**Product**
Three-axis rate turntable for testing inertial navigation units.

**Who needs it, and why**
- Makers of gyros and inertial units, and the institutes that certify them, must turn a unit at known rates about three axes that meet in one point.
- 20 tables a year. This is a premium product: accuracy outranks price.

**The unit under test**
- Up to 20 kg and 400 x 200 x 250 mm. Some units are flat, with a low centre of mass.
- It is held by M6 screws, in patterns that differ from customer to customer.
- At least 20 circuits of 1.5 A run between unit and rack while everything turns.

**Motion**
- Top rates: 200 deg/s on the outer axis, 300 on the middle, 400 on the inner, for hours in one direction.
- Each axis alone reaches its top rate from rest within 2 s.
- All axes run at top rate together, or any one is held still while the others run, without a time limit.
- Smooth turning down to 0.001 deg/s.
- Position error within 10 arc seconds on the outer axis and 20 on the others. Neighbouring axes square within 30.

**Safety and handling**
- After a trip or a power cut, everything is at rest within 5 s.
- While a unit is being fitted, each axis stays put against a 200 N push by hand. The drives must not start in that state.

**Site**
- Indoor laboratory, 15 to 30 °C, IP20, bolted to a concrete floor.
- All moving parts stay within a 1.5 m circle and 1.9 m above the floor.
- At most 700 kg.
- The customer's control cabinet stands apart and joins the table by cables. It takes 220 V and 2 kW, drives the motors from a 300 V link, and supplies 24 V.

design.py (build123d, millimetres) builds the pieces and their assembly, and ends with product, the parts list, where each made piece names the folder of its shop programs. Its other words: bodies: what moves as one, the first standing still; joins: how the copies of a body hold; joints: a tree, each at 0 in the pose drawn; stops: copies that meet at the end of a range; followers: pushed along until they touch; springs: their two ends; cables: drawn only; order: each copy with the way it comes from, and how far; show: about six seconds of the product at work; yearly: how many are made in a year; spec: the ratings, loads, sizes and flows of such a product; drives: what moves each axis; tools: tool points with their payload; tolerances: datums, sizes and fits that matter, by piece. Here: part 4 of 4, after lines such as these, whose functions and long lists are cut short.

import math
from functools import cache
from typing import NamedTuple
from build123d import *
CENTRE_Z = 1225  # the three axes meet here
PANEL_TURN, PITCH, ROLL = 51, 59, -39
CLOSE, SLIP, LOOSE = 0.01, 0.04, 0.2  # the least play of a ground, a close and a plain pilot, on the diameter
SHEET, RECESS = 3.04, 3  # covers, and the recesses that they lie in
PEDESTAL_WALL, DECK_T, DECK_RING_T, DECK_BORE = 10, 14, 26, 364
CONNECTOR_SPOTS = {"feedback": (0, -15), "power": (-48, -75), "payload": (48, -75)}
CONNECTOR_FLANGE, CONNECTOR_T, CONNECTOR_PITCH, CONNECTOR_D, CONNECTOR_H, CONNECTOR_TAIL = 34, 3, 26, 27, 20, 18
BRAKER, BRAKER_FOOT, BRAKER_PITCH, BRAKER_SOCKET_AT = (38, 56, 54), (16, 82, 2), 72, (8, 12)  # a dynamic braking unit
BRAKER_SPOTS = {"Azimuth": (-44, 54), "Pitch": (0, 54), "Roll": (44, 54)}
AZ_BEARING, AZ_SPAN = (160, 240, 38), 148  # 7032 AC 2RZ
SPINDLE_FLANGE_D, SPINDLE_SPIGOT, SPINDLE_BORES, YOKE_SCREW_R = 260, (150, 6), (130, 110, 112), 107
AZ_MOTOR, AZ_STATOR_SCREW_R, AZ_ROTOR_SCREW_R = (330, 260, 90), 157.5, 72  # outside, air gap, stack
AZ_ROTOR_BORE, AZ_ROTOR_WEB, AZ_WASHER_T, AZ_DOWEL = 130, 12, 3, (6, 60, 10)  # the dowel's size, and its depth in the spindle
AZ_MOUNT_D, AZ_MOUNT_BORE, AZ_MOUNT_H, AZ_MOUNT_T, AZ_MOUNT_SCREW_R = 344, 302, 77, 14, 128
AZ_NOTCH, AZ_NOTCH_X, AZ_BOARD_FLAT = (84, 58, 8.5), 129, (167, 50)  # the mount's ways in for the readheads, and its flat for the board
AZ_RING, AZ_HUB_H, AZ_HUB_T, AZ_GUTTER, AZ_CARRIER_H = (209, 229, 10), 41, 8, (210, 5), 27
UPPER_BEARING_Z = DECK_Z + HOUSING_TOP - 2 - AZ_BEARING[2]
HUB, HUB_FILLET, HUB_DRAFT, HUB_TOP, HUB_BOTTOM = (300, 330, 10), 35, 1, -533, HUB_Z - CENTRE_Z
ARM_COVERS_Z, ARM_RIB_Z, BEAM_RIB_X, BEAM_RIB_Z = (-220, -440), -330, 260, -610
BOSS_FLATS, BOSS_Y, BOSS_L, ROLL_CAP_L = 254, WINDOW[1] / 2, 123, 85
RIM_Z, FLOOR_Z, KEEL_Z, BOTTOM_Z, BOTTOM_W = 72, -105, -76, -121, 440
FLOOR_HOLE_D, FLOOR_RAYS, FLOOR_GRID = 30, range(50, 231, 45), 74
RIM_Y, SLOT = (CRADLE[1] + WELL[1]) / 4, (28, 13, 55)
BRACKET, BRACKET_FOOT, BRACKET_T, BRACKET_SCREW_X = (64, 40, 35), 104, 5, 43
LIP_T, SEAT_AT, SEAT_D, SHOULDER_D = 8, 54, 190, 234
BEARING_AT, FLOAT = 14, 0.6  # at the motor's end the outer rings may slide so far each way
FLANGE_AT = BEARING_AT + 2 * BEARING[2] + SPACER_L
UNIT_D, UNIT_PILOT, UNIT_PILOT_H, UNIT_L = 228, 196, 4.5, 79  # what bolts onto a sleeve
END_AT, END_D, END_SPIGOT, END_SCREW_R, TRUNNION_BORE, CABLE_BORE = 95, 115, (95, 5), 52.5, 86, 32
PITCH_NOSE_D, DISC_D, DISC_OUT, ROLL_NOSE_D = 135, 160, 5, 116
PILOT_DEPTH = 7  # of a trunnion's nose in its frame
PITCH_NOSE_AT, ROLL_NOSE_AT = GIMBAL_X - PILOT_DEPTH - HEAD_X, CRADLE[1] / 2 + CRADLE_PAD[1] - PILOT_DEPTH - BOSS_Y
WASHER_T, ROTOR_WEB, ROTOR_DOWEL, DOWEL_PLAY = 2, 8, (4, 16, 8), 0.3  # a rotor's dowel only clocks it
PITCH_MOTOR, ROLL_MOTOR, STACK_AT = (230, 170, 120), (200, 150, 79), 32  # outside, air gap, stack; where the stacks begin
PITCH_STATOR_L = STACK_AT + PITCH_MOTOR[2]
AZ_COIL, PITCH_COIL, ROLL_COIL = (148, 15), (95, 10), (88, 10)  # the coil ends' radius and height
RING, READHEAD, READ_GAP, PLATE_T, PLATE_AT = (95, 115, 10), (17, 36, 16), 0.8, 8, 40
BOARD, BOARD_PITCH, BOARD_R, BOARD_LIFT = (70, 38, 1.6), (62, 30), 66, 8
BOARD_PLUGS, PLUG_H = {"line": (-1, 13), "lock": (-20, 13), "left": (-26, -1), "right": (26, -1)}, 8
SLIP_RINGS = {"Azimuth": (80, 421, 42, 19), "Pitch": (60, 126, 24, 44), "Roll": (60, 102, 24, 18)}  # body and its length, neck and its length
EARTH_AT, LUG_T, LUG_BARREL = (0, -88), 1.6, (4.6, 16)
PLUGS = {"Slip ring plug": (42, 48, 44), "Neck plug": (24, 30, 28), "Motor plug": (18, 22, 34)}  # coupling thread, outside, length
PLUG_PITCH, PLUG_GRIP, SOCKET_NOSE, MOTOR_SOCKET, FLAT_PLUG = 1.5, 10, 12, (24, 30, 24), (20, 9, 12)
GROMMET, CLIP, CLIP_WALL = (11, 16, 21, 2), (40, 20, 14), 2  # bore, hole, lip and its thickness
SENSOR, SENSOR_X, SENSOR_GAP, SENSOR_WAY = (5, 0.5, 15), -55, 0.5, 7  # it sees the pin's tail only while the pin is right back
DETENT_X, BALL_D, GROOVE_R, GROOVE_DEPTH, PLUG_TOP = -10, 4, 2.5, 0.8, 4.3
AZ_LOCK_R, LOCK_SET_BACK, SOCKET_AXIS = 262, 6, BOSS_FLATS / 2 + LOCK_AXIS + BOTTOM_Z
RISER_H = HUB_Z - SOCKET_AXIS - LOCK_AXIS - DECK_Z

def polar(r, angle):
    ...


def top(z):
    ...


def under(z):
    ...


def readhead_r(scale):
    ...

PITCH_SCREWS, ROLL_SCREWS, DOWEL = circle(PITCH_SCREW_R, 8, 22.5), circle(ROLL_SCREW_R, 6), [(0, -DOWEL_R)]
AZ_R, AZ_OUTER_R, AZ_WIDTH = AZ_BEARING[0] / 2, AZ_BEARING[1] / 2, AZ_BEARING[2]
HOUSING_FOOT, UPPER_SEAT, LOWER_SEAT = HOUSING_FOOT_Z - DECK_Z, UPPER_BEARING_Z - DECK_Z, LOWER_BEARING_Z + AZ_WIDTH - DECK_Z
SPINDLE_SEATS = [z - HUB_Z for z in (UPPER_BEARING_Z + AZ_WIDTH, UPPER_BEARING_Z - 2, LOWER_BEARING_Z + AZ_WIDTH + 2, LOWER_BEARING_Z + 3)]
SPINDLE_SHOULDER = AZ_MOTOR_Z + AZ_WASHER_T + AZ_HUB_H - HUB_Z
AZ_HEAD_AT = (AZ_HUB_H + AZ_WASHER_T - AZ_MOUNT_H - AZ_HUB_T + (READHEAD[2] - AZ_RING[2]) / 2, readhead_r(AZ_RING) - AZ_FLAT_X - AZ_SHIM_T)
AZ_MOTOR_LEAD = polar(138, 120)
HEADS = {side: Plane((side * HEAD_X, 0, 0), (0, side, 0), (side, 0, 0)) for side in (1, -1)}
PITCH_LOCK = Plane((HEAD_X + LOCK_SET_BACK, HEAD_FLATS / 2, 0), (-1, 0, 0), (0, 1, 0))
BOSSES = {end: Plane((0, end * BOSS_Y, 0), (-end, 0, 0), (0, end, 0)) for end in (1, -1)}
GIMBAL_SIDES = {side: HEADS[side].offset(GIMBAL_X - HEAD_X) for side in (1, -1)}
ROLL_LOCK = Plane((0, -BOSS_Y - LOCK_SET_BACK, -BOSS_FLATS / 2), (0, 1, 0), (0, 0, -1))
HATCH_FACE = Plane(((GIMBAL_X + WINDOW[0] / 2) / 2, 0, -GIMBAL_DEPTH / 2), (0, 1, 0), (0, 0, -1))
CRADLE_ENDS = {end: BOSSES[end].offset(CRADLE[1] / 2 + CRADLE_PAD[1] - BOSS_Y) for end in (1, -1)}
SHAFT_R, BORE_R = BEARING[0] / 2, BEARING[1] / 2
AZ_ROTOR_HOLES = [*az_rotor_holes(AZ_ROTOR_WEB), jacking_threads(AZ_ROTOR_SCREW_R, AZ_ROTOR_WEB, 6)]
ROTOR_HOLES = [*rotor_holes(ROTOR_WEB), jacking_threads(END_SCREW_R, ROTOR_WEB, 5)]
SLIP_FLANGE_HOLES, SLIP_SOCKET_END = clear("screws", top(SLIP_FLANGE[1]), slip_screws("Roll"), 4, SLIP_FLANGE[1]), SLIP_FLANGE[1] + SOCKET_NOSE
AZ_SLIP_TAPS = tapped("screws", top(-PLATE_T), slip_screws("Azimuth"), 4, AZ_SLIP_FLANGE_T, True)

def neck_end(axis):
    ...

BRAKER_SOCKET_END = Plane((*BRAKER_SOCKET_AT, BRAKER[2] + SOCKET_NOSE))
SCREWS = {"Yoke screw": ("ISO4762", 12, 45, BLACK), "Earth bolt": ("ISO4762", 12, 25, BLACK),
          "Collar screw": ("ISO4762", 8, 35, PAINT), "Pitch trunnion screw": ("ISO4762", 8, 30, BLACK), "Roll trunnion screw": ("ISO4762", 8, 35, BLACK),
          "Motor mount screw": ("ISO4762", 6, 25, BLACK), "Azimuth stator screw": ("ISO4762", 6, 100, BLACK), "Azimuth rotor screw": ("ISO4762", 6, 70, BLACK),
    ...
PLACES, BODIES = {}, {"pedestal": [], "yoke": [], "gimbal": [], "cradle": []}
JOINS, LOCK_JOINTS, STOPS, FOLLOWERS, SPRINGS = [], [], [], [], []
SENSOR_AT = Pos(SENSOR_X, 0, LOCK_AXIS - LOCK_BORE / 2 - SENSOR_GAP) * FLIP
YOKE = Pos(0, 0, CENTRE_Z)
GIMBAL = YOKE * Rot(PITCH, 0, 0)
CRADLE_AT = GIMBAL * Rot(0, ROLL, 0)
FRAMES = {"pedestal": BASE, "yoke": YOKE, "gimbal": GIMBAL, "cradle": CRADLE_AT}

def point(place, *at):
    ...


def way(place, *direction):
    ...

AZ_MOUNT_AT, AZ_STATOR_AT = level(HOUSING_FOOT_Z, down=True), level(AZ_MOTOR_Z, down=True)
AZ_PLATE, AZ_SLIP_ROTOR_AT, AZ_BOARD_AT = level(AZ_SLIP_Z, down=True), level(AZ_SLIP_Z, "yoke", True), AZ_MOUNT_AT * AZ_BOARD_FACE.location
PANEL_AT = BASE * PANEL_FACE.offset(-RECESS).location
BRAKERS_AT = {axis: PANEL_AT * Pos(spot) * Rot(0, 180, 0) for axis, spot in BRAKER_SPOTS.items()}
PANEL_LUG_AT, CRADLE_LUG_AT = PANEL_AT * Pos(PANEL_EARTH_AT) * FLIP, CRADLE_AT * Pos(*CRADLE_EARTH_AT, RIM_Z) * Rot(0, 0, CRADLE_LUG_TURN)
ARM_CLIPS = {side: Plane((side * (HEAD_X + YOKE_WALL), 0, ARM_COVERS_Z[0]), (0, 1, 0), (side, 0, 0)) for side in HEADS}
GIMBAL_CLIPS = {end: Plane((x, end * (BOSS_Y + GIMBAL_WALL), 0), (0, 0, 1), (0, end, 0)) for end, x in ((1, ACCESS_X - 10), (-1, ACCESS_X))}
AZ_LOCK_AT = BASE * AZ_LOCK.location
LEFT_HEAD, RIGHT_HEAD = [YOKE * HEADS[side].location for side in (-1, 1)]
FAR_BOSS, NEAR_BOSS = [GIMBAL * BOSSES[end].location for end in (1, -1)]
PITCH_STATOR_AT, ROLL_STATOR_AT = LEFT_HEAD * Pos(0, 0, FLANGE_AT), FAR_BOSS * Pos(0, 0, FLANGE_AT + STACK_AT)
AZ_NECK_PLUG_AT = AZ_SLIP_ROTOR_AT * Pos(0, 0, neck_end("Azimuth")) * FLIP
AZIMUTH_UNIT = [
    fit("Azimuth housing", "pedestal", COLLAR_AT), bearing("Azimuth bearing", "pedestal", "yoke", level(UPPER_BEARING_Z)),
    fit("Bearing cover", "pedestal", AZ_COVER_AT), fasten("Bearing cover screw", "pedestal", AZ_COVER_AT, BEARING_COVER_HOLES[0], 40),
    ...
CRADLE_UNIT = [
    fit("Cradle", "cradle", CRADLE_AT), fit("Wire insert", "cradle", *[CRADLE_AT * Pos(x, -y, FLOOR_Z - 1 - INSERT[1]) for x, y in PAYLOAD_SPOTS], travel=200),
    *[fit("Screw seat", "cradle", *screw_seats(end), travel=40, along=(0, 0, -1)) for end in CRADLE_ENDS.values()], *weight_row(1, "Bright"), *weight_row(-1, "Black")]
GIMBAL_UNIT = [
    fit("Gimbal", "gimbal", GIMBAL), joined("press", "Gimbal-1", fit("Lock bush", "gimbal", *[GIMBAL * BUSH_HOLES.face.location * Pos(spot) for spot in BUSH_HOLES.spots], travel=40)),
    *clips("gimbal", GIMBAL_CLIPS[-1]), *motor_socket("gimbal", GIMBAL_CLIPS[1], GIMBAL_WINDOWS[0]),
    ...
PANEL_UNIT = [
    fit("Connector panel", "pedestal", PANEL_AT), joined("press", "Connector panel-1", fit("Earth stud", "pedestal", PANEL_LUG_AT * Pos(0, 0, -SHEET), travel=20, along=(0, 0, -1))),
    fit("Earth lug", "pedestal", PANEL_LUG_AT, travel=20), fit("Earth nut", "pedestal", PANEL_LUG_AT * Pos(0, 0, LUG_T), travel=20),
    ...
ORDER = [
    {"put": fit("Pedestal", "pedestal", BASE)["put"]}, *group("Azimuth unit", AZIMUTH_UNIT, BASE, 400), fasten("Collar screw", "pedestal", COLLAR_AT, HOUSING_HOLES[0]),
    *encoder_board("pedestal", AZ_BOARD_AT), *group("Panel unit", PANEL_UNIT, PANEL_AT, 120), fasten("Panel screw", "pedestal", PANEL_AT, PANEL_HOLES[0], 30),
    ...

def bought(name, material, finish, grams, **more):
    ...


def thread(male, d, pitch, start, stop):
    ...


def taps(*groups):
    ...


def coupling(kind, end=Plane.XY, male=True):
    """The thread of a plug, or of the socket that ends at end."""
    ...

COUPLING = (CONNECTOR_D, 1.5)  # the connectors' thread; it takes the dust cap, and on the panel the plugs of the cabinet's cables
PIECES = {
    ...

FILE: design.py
    "Board spacer": bought("spacer sleeve 3.2 x 6 x 8", "brass C360", "brass", 1.4),
    "Detent ball": {"bought": f"BALL {BALL_D}"}, "Trunnion dowel": {"bought": "ISO2338 6x16"}, "Yoke dowel": {"bought": "ISO2338 8x24"},
    **{name: {"bought": f"ISO2338 {d}x{length}"} for name, (d, length, _) in (("Rotor dowel", ROTOR_DOWEL), ("Azimuth rotor dowel", AZ_DOWEL))},
    **{name: {"bought": f"{standard} M{d}x{length}", "finish": finish} for name, (standard, d, length, finish) in SCREWS.items()}}
PIECES["Cradle connector"]["threads"] = [thread(True, *COUPLING, (0, 0, CONNECTOR_H), (0, 0, CONNECTOR_H - 10))]
PIECES["Cradle plug"] = bought(PIECES["Cradle connector"]["bought"], "PA6", "black plastic", 4)
for piece, threads in {"Azimuth rotor": taps(AZ_ROTOR_HOLES[2]), "Pitch rotor": taps(ROTOR_HOLES[2]), "Roll rotor": taps(ROTOR_HOLES[2]),
                       "Azimuth slip ring rotor": coupling("Slip ring plug", under(neck_end("Azimuth"))), "Pitch slip ring rotor": coupling("Neck plug", under(neck_end("Pitch"))),
                       **{f"{axis} slip ring stator": coupling("Slip ring plug", top(SLIP_SOCKET_END)) for axis in SLIP_RINGS}}.items():
    PIECES[piece]["threads"] = threads
PIECES["Azimuth slip ring stator"]["threads"] += taps(AZ_SLIP_TAPS)


def cable(d, finish, body, *corners):
    """A run of straights with bends of three and a quarter diameters' radius."""
    corners, through = [Vector(*corner) for corner in corners], []
    ways = [(b - a).normalized() for a, b in zip(corners, corners[1:])]
    for corner, before, after in zip(corners[1:], ways, ways[1:]):
        reach = max(3.25 * d * math.tan(math.radians(before.get_angle(after)) / 2), d)
        through += [(corner - before * reach, before), (corner + after * reach, after)]
    through = [(corners[0], ways[0]), *through, (corners[-1], ways[-1])]
    return {"d": d, "finish": finish, "through": [[body, [round(v, 2) for v in at], [round(v, 3) for v in along]] for at, along in through]}


def run(place, *corners):
    return [point(place, *corner) for corner in corners]


def tail(which, x, y, depth):
    """From the back of a connector on the panel into the pedestal."""
    spot = Pos(CONNECTOR_SPOTS[which])
    return run(PANEL_AT * spot, (x, y, SHEET - CONNECTOR_TAIL), (x, y, -depth))


def to_braking_unit(axis, x, y, depth, *corners):
    """From the power connector along the panel's back, and up into the unit."""
    return tail("power", x, y, depth) + run(PANEL_AT, *[(*corner, -depth) for corner in corners], (corners[-1][0], BRAKER_SPOTS[axis][1] - BRAKER[1] / 2, -depth))


def from_braking_unit(axis, under_plate):
    """Out of its plug, and down to a level under the azimuth carrier."""
    end = BRAKERS_AT[axis] * BRAKER_SOCKET_END.location * Pos(0, 0, PLUGS["Motor plug"][2] - PLUG_GRIP)
    x, y, _ = point(AZ_PLATE.inverse() * end, 0, 0, 28)
    return run(end, (0, 0, 0), (0, 0, 28)) + run(AZ_PLATE, (x, y, under_plate))


def plug(seat, which, above):
    """Down into a plug of the encoder board on this seat."""
    return run(seat, (*BOARD_PLUGS[which], above), (*BOARD_PLUGS[which], BOARD_LIFT + BOARD[2] + PLUG_H))


def readhead_cables(body, plate):
    r, z = readhead_r(RING), -PLATE_T - READHEAD[2] / 2
    return [cable(4.5, SIGNAL, body, *run(plate, (s * r, READHEAD[1] / 2, z), (s * r, READHEAD[1], z), (s * r, READHEAD[1], 36)), *plug(plate * Pos(0, BOARD_R), which, 36)) for s, which in ((1, "right"), (-1, "left"))]


def round_the_mount(side):
    """From an azimuth readhead out through its notch, and round to the board."""
    r, z = readhead_r(AZ_RING), READHEAD[2] / 2 - AZ_HEAD_AT[0]
    return run(AZ_MOUNT_AT, *[(side * x, y, z) for x, y in ((r, READHEAD[1] / 2), (r, 34), (196, 34), (156, 116))], (side * 90, 196, AZ_BOARD_FLAT[1] / 2))


def from_sensor(lock, drop):
    return run(lock * SENSOR_AT, (0, 0, SENSOR[2])) + run(lock, (SENSOR_X, 0, -drop))


def slip_plug(plate, angle, above):
    """Where a cable enters the side of a slip ring's plug."""
    return run(plate, (*polar(PLUGS["Slip ring plug"][1] / 2, angle), above))


def to_earth_lug(plate):
    """From the earth ring's pin in a slip ring's plug to the lug beside it."""
    x, y = EARTH_AT
    return slip_plug(plate, -90, 26) + run(plate, (x, y + 30, 26), (x, y + 30, LUG_BARREL[0] / 2), (x, y + LUG_BARREL[1], LUG_BARREL[0] / 2))


def up_the_arm(side, x, y):
    """From the plug on the azimuth slip ring's rotor along the yoke's beam, and through the rib of an arm."""
    return (run(AZ_NECK_PLUG_AT, (side * x, y / 3, PLUGS["Slip ring plug"][2] - PLUG_GRIP))
            + run(YOKE, (side * x, y / 3, BEAM_RIB_Z - 15), (side * BEAM_RIB_X, y, BEAM_RIB_Z), (side * 490, y, -530), (side * 460, y / 3, ARM_RIB_Z)))


def to_the_right_head(x, y, corner):
    """Through the right arm's clip, and along a lower corner of the head."""
    return (up_the_arm(1, x, y) + run(YOKE * ARM_CLIPS[1].location, *[(y / 3, along, CLIP[2] / 2) for along in (-32, 30)])
            + run(YOKE, (500, corner[0], -160), (500, *corner[:2])) + run(RIGHT_PLATE, corner))


def from_the_neck(end, beside, stand):
    """From the plug on the pitch slip ring's rotor along the gimbal's right side, to the line of a clip or socket."""
    x, y = HATCH_FACE.origin.X + 2, math.sqrt((PLUGS["Neck plug"][1] / 2) ** 2 - beside ** 2)
    return run(GIMBAL, (x, end * y, beside), (x, GIMBAL_CLIPS[end].offset(stand).origin.Y, beside))


def to_the_near_boss(z):
    """Through the gimbal's clip into a corner of the boss."""
    return from_the_neck(-1, z / 12, CLIP[2] / 2) + run(GIMBAL * GIMBAL_CLIPS[-1].location, (z / 12, 35, CLIP[2] / 2)) + run(GIMBAL, (170, -345, z), (104, -345, z))


def at_motor_socket(body, face, *places):
    return run(FRAMES[body] * face.location, *[(0, along, MOTOR_SOCKET[2] / 2) for along in places])


POWER, SIGNAL, PAYLOAD, EARTH = "orange rubber", "grey rubber", "black rubber", "green-yellow rubber"
RIGHT_PLATE, NEAR_PLATE = [place * Pos(0, 0, FLANGE_AT + PLATE_AT + PLATE_T) for place in (RIGHT_HEAD, NEAR_BOSS)]
RIGHT_BOARD, NEAR_BOARD = [plate * Pos(0, BOARD_R) for plate in (RIGHT_PLATE, NEAR_PLATE)]
MOTOR_PLUG_END, SENSOR_LEVEL = PLUG_GRIP - SOCKET_NOSE - PLUGS["Motor plug"][2], LOCK_SET_BACK - SENSOR_X
# Supply: the cabinet, which is left out, takes 220 V, 2 kW through its breaker and filter.
#   Stop: the stop button and the guard's switch make the amplifiers ramp all axes down, in 1 s; a safety relay then drops the contactor and
#     the coils of the three braking units. A unit without current takes its motor off the amplifier and shorts it through resistors, so
#     that after a trip (current, speed, winding heat, following error), a power cut or a pulled cable the frames are at rest within 4.5 s.
#     The guard stays locked till then. The amplifiers are enabled only while all three lock sensors see their pins right back.
#   300 V link, three amplifiers, power connector (10 A contacts; phases, earth and thermistor pair in each orange cable; 24 V, 0.2 A for
#   the braking units' coils), and by each motor's braking unit:
#     azimuth motor, 10 A peak, 1.5 mm2, plugged into its unit;
#     pitch motor, 10 A peak, 1.5 mm2, by the azimuth slip ring and the socket in the left arm;
#     roll motor, 6 A peak, 1 mm2, by the azimuth slip ring, the right arm, the pitch slip ring and the socket in the gimbal's far half.
#   24 V, 0.5 A from the cabinet, feedback connector (grey cables): three encoder boards, reached directly, by one and by two slip rings.
#     Each makes 5 V, 0.5 A for its two readheads, feeds its axis's lock sensor, and returns BiSS lines and sensor to the cabinet.
#   Protective earth (green-yellow): from the power connector to the panel's stud, and on by all three slip rings, tapped off to a lug
#     on pedestal, yoke, gimbal and cradle. The two bolts in the floor flange take the building's earth.
#   Payload, 26 circuits of 2 A (black cables): payload connector, all three slip rings, connector on the cradle.
CABLES = [
    cable(8, POWER, "pedestal", *to_braking_unit("Azimuth", -6, 1, 46, (-54, -20))),
    cable(8, POWER, "pedestal", *to_braking_unit("Pitch", 5, 3, 46, (-13, -20))),
    cable(7, POWER, "pedestal", *to_braking_unit("Roll", 2, -6, 40, (34, -52))),
    cable(8, POWER, "pedestal", *from_braking_unit("Azimuth", 34), *run(AZ_PLATE, (*AZ_MOTOR_LEAD, 34), (*AZ_MOTOR_LEAD, AZ_COIL[1] - AZ_CARRIER_H))),
    cable(8, POWER, "pedestal", *from_braking_unit("Pitch", 30), *slip_plug(AZ_PLATE, 110, 30)),
    cable(7, POWER, "pedestal", *from_braking_unit("Roll", 30), *slip_plug(AZ_PLATE, 65, 30)),
    cable(6, SIGNAL, "pedestal", *tail("feedback", 1, 5, 80), *plug(AZ_BOARD_AT, "line", 44)),
    cable(7, SIGNAL, "pedestal", *tail("feedback", 3, -4, 66), *run(AZ_PLATE, (3, 268, 44)), *slip_plug(AZ_PLATE, 90, 44)),
    cable(8, PAYLOAD, "pedestal", *tail("payload", 0, 0, 55), *run(AZ_PLATE, (48, 280, 44)), *slip_plug(AZ_PLATE, 60, 44)),
    *[cable(4.5, SIGNAL, "pedestal", *round_the_mount(side), *plug(AZ_BOARD_AT, which, 36)) for side, which in ((1, "left"), (-1, "right"))],
    cable(2, SIGNAL, "pedestal", *from_sensor(AZ_LOCK_AT * Pos(0, 0, RISER_H), 90), *run(AZ_MOUNT_AT, *[(*polar(165, a), -1.2) for a in range(-90, 61, 30)], (56, 190, -1.2)), *plug(AZ_BOARD_AT, "lock", 48)),
    *[cable(3, EARTH, body, *to_earth_lug(plate)) for body, plate in (("pedestal", AZ_PLATE), ("yoke", RIGHT_PLATE), ("gimbal", NEAR_PLATE))],
    cable(3, EARTH, "pedestal", *run(PANEL_LUG_AT, (0, 53, CONNECTOR_TAIL - SHEET), (0, 53, 35), (0, 30, 35), (0, 30, LUG_BARREL[0] / 2), (0, LUG_BARREL[1], LUG_BARREL[0] / 2))),
    cable(2, EARTH, "cradle", *run(CRADLE_AT, (-9, 12 - BOSS_Y, 0)), *run(CRADLE_LUG_AT, (0, 32, -RIM_Z), (0, 32, LUG_BARREL[0] / 2), (0, LUG_BARREL[1], LUG_BARREL[0] / 2))),
    cable(8, POWER, "yoke", *up_the_arm(-1, 10, 0), *at_motor_socket("yoke", ARM_CLIPS[-1], 50, MOTOR_SOCKET[1])),
    # The pitch motor's lead leaves the outer coil end, and lies in a corner of the head as the motor slides in.
    cable(8, POWER, "yoke", *at_motor_socket("yoke", ARM_CLIPS[-1], MOTOR_PLUG_END, MOTOR_PLUG_END - 27), *run(LEFT_HEAD, (58, -158, 86), (70, -113, 94)),
          *run(PITCH_STATOR_AT, (70, -113, PITCH_STATOR_L + 8), (*polar(PITCH_COIL[0] - 1, -60), PITCH_STATOR_L + 6))),
    cable(6, SIGNAL, "yoke", *to_the_right_head(10, 12, (60, -111, 85)), *plug(RIGHT_BOARD, "line", 85)),
    cable(7, POWER, "yoke", *to_the_right_head(1, 35, (75, -103, 45)), *slip_plug(RIGHT_PLATE, -54, 45)),
    cable(6, SIGNAL, "yoke", *to_the_right_head(10, -12, (-60, -111, 45)), *slip_plug(RIGHT_PLATE, -108, 45)),
    cable(8, PAYLOAD, "yoke", *to_the_right_head(1, -35, (-75, -103, 45)), *slip_plug(RIGHT_PLATE, -134, 45)),
    *readhead_cables("yoke", RIGHT_PLATE),
    cable(2, SIGNAL, "yoke", *from_sensor(YOKE * PITCH_LOCK.location, 14), *run(RIGHT_HEAD, (116, -60, SENSOR_LEVEL), (98, -82, SENSOR_LEVEL)), *run(RIGHT_PLATE, (98, -82, 58)), *plug(RIGHT_BOARD, "lock", 58)),
    cable(7, POWER, "gimbal", *from_the_neck(1, 0, MOTOR_SOCKET[2] / 2), *at_motor_socket("gimbal", GIMBAL_CLIPS[1], MOTOR_SOCKET[1])),
    cable(7, POWER, "gimbal", *at_motor_socket("gimbal", GIMBAL_CLIPS[1], MOTOR_PLUG_END, MOTOR_PLUG_END - 22), *run(GIMBAL, (156, 345, 66), (110, 345, 66)),
          *run(ROLL_STATOR_AT, (-110, 66, ROLL_MOTOR[2] + 6), (*polar(ROLL_COIL[0] - 1, 150), ROLL_MOTOR[2] + 6))),
    cable(6, SIGNAL, "gimbal", *to_the_near_boss(68), *run(NEAR_PLATE, (104, 68, 50)), *plug(NEAR_BOARD, "line", 50)),
    cable(8, PAYLOAD, "gimbal", *to_the_near_boss(-74), *run(NEAR_PLATE, (104, -74, 45)), *slip_plug(NEAR_PLATE, -35, 45)),
    *readhead_cables("gimbal", NEAR_PLATE),
    cable(2, SIGNAL, "gimbal", *from_sensor(GIMBAL * ROLL_LOCK.location, 11.5), *run(NEAR_BOSS, (70, -115.5, SENSOR_LEVEL), (88, -102, SENSOR_LEVEL)), *run(NEAR_PLATE, (88, -102, 58)), *plug(NEAR_BOARD, "lock", 58)),
    cable(8, PAYLOAD, "cradle", *run(CRADLE_AT, (0, 12 - BOSS_Y, 0), (0, -RIM_Y, 0), (0, -RIM_Y, RIM_Z + BRACKET[2] - CONNECTOR_TAIL - FLAT_PLUG[2])))]


def on_face(face, r, z=0):
    """A point at a radius and a level, between the holes."""
    return point(face.location, *polar(r, 8), z)


def size(face, r, z, band, **more):
    return {"at": on_face(face, r, z), "size": band, **more}


def flat(face, r, z, place):
    return {"at": on_face(face, r, z), "place": place}


def drawing(datums, *features):
    return {"general": "ISO 2768-mK", "datums": datums, "features": list(features)}


def sleeve_seats(faces, in_line):
    return [feature for face in faces.values() for feature in (size(face, SEAT_D / 2, SEAT_AT - 10, "H6", position=in_line), flat(face, SEAT_D / 2 + 4, SEAT_AT, in_line / 2))]


def nose_pilots(faces, d, in_line):
    return [feature for face in faces.values() for feature in (size(face, d / 2, 2 - PILOT_DEPTH, "H6", position=in_line), flat(face, d / 2 - 1.5, -PILOT_DEPTH, in_line / 2))]


def trunnion_drawing(nose_at, nose_d):
    nose = (nose_d - CLOSE) / 2
    return drawing([on_face(XY, nose - 3, nose_at), on_face(XY, nose, nose_at + 3)], size(XY, nose, nose_at + 3, "h5"),
                   size(XY, SHAFT_R, BEARING_AT + 5, "js5", position=RUN_OUT, ra=0.4), flat(XY, SHAFT_R + 3, BEARING_AT, SQUARE),
                   size(XY, (END_SPIGOT[0] - CLOSE) / 2, END_AT + 2, "h5", position=RUN_OUT), {"at": [*DOWEL[0], nose_at + 5], "size": "H7", "position": 0.05})


def sleeve_drawing(floor, band):
    seat = (SEAT_D - CLOSE) / 2
    return drawing([on_face(XY, seat + 4, SEAT_AT), on_face(XY, seat, SEAT_AT - 10)], size(XY, seat, SEAT_AT - 10, "h5"), size(XY, BORE_R, BEARING_AT + 5, band, position=RUN_OUT, ra=0.4),
                   flat(XY, BORE_R - 3, floor, SQUARE), size(XY, (UNIT_PILOT - SLIP) / 2, FLANGE_AT + 2, "h6", position=RUN_OUT))


# Each frame's seats and their shoulders are ground in one fixture. Seats within IN_LINE of their place keep neighbouring axes square to 8 arc
# seconds in the yoke and 18 in the gimbal at worst, and let them meet within 0.04; what is left is measured, and goes into the controller's error map.
XY, RUN_OUT, SQUARE, WIDE_FACE = Plane.XY, 0.01, 0.005, 0.01
IN_LINE = {"Spindle": 0.015, "Yoke": 0.035, "Gimbal": 0.03, "Cradle": 0.02}
UNIT_DATUMS, UNIT_FIT = [on_face(XY, UNIT_PILOT / 2 + 3), on_face(XY, UNIT_PILOT / 2, 3)], size(XY, UNIT_PILOT / 2, 3, "H7")
TOLERANCES = {
    "Azimuth housing": drawing([on_face(XY, DECK_BORE / 2 + 10), on_face(XY, AZ_OUTER_R, UPPER_SEAT + 5)], size(XY, AZ_OUTER_R, UPPER_SEAT + 5, "JS5", ra=0.4),
                               size(XY, AZ_OUTER_R, LOWER_SEAT - 5, "JS5", position=RUN_OUT, ra=0.4), *[flat(XY, AZ_OUTER_R - 3, z, SQUARE) for z in (UPPER_SEAT, LOWER_SEAT)]),
    "Azimuth spacer": drawing([on_face(XY, AZ_R + 4)], flat(XY, AZ_R + 4, AZ_SPAN - AZ_WIDTH, SQUARE)),
    "Spindle": drawing([on_face(XY, AZ_R + 4, SPINDLE_SEATS[0]), on_face(XY, AZ_R, SPINDLE_SEATS[0] - 5)], size(XY, AZ_R, SPINDLE_SEATS[0] - 5, "js5", ra=0.4), flat(XY, AZ_R + 10, 0, WIDE_FACE),
                       size(XY, (SPINDLE_SPIGOT[0] - CLOSE) / 2, 2, "h5", position=IN_LINE["Spindle"]), size(XY, (AZ_ROTOR_BORE - CLOSE) / 2, SPINDLE_SHOULDER - 5, "h5", position=IN_LINE["Spindle"])),
    "Azimuth encoder hub": drawing([on_face(XY, AZ_R), on_face(XY, AZ_ROTOR_BORE / 2, 10)], size(XY, AZ_ROTOR_BORE / 2, 10, "H6"), size(XY, (AZ_RING[0] - CLOSE) / 2, AZ_HUB_T + 2, "h5", position=RUN_OUT)),
    "Azimuth motor mount": drawing([on_face(XY, AZ_OUTER_R + 3), on_face(XY, AZ_OUTER_R - SLIP / 2, -2)], size(XY, AZ_OUTER_R - SLIP / 2, -2, "h7"), size(XY, AZ_MOTOR[0] / 2, AZ_MOUNT_H + 2, "H7")),
    "Azimuth carrier": drawing([on_face(XY, AZ_MOUNT_BORE / 2 + 3)], size(XY, AZ_MOTOR[0] / 2, -1.5, "H8"), size(XY, SLIP_RINGS["Azimuth"][0] / 2, AZ_CARRIER_H - PLATE_T / 2, "H8")),
    "Yoke": drawing([on_face(XY, AZ_R + 10, HUB_BOTTOM), on_face(XY, SPINDLE_SPIGOT[0] / 2, HUB_BOTTOM + 4)], size(XY, SPINDLE_SPIGOT[0] / 2, HUB_BOTTOM + 4, "H6"), *sleeve_seats(HEADS, IN_LINE["Yoke"])),
    "Gimbal": drawing([on_face(GIMBAL_SIDES[1], PITCH_NOSE_D / 2 - 1.5, -PILOT_DEPTH), on_face(GIMBAL_SIDES[1], PITCH_NOSE_D / 2, 2 - PILOT_DEPTH)],
                      *nose_pilots(GIMBAL_SIDES, PITCH_NOSE_D, IN_LINE["Gimbal"]), *sleeve_seats(BOSSES, IN_LINE["Gimbal"])),
    "Cradle": drawing([on_face(XY, FLOOR_HOLE_D, FLOOR_Z), on_face(CRADLE_ENDS[-1], ROLL_NOSE_D / 2, 2 - PILOT_DEPTH)], flat(XY, FLOOR_HOLE_D, FLOOR_Z, WIDE_FACE),
                      *nose_pilots(CRADLE_ENDS, ROLL_NOSE_D, IN_LINE["Cradle"])),
    "Pitch trunnion": trunnion_drawing(PITCH_NOSE_AT, PITCH_NOSE_D), "Roll trunnion": trunnion_drawing(ROLL_NOSE_AT, ROLL_NOSE_D),
    "Sleeve": sleeve_drawing(BEARING_AT, "H6"), "Floating sleeve": sleeve_drawing(BEARING_AT - FLOAT, "H5"),
    "Roll motor mount": drawing(UNIT_DATUMS, UNIT_FIT, size(XY, ROLL_MOTOR[0] / 2, STACK_AT + 10, "H7")),
    "Encoder carrier": drawing(UNIT_DATUMS, UNIT_FIT, size(XY, SLIP_RINGS["Roll"][0] / 2, PLATE_AT + PLATE_T / 2, "H8")),
    "together": [["Spindle", "Yoke"]]}
CENTRE = [0, 0, CENTRE_Z]
product = {
    "name": "Three-axis rate table",
    "yearly": 20,
    # It stands by itself; in use six anchors, which belong to the foundation, take the motors' reaction.
    "pieces": PIECES,
    "bodies": BODIES,
    "joins": JOINS,  # the dowels' m6 and the studs' clinch are drawn at their nominal sizes
    "joints": [{"name": "azimuth", "type": "hinge", "on": "pedestal", "moves": "yoke", "at": [0, 0, UPPER_BEARING_Z], "axis": [0, 0, 1]},
               {"name": "pitch", "type": "hinge", "on": "yoke", "moves": "gimbal", "at": CENTRE, "axis": [1, 0, 0]},
               {"name": "roll", "type": "hinge", "on": "gimbal", "moves": "cradle", "at": CENTRE, "axis": way(GIMBAL, 0, 1, 0)}, *LOCK_JOINTS],
    "drives": [{"joint": axis.lower(), "by": [f"{axis} stator-1", f"{axis} rotor-1"], "rated": rated, "peak": peak, "speed": speed, "brake": False}
               for axis, rated, peak, speed in (("Azimuth", 199, 440, 200), ("Pitch", 120, 330, 300), ("Roll", 60, 118, 400))],
    "tools": [{"on": "Cradle-1", "at": CENTRE, "payload_kg": 20}],  # its 400 side lies along the roll axis, and the weights trim its offset out
    "stops": STOPS,
    "followers": FOLLOWERS,
    "springs": SPRINGS,
    "cables": CABLES,
    "order": ORDER,
    "tolerances": TOLERANCES,
    "show": [{"move": {"pitch": -PITCH, "roll": -ROLL}, "seconds": 1},
             {"move": {"roll": 360 - ROLL}, "seconds": 1.6},
             {"move": {"azimuth": 180, "pitch": 180 - PITCH}, "seconds": 1.7},
             {"move": {"azimuth": 360, "pitch": 360, "roll": 720}, "seconds": 2}],
    "spec": {"grams": 500000, "volts": 300, "watts": 2000, "ip": 20}}
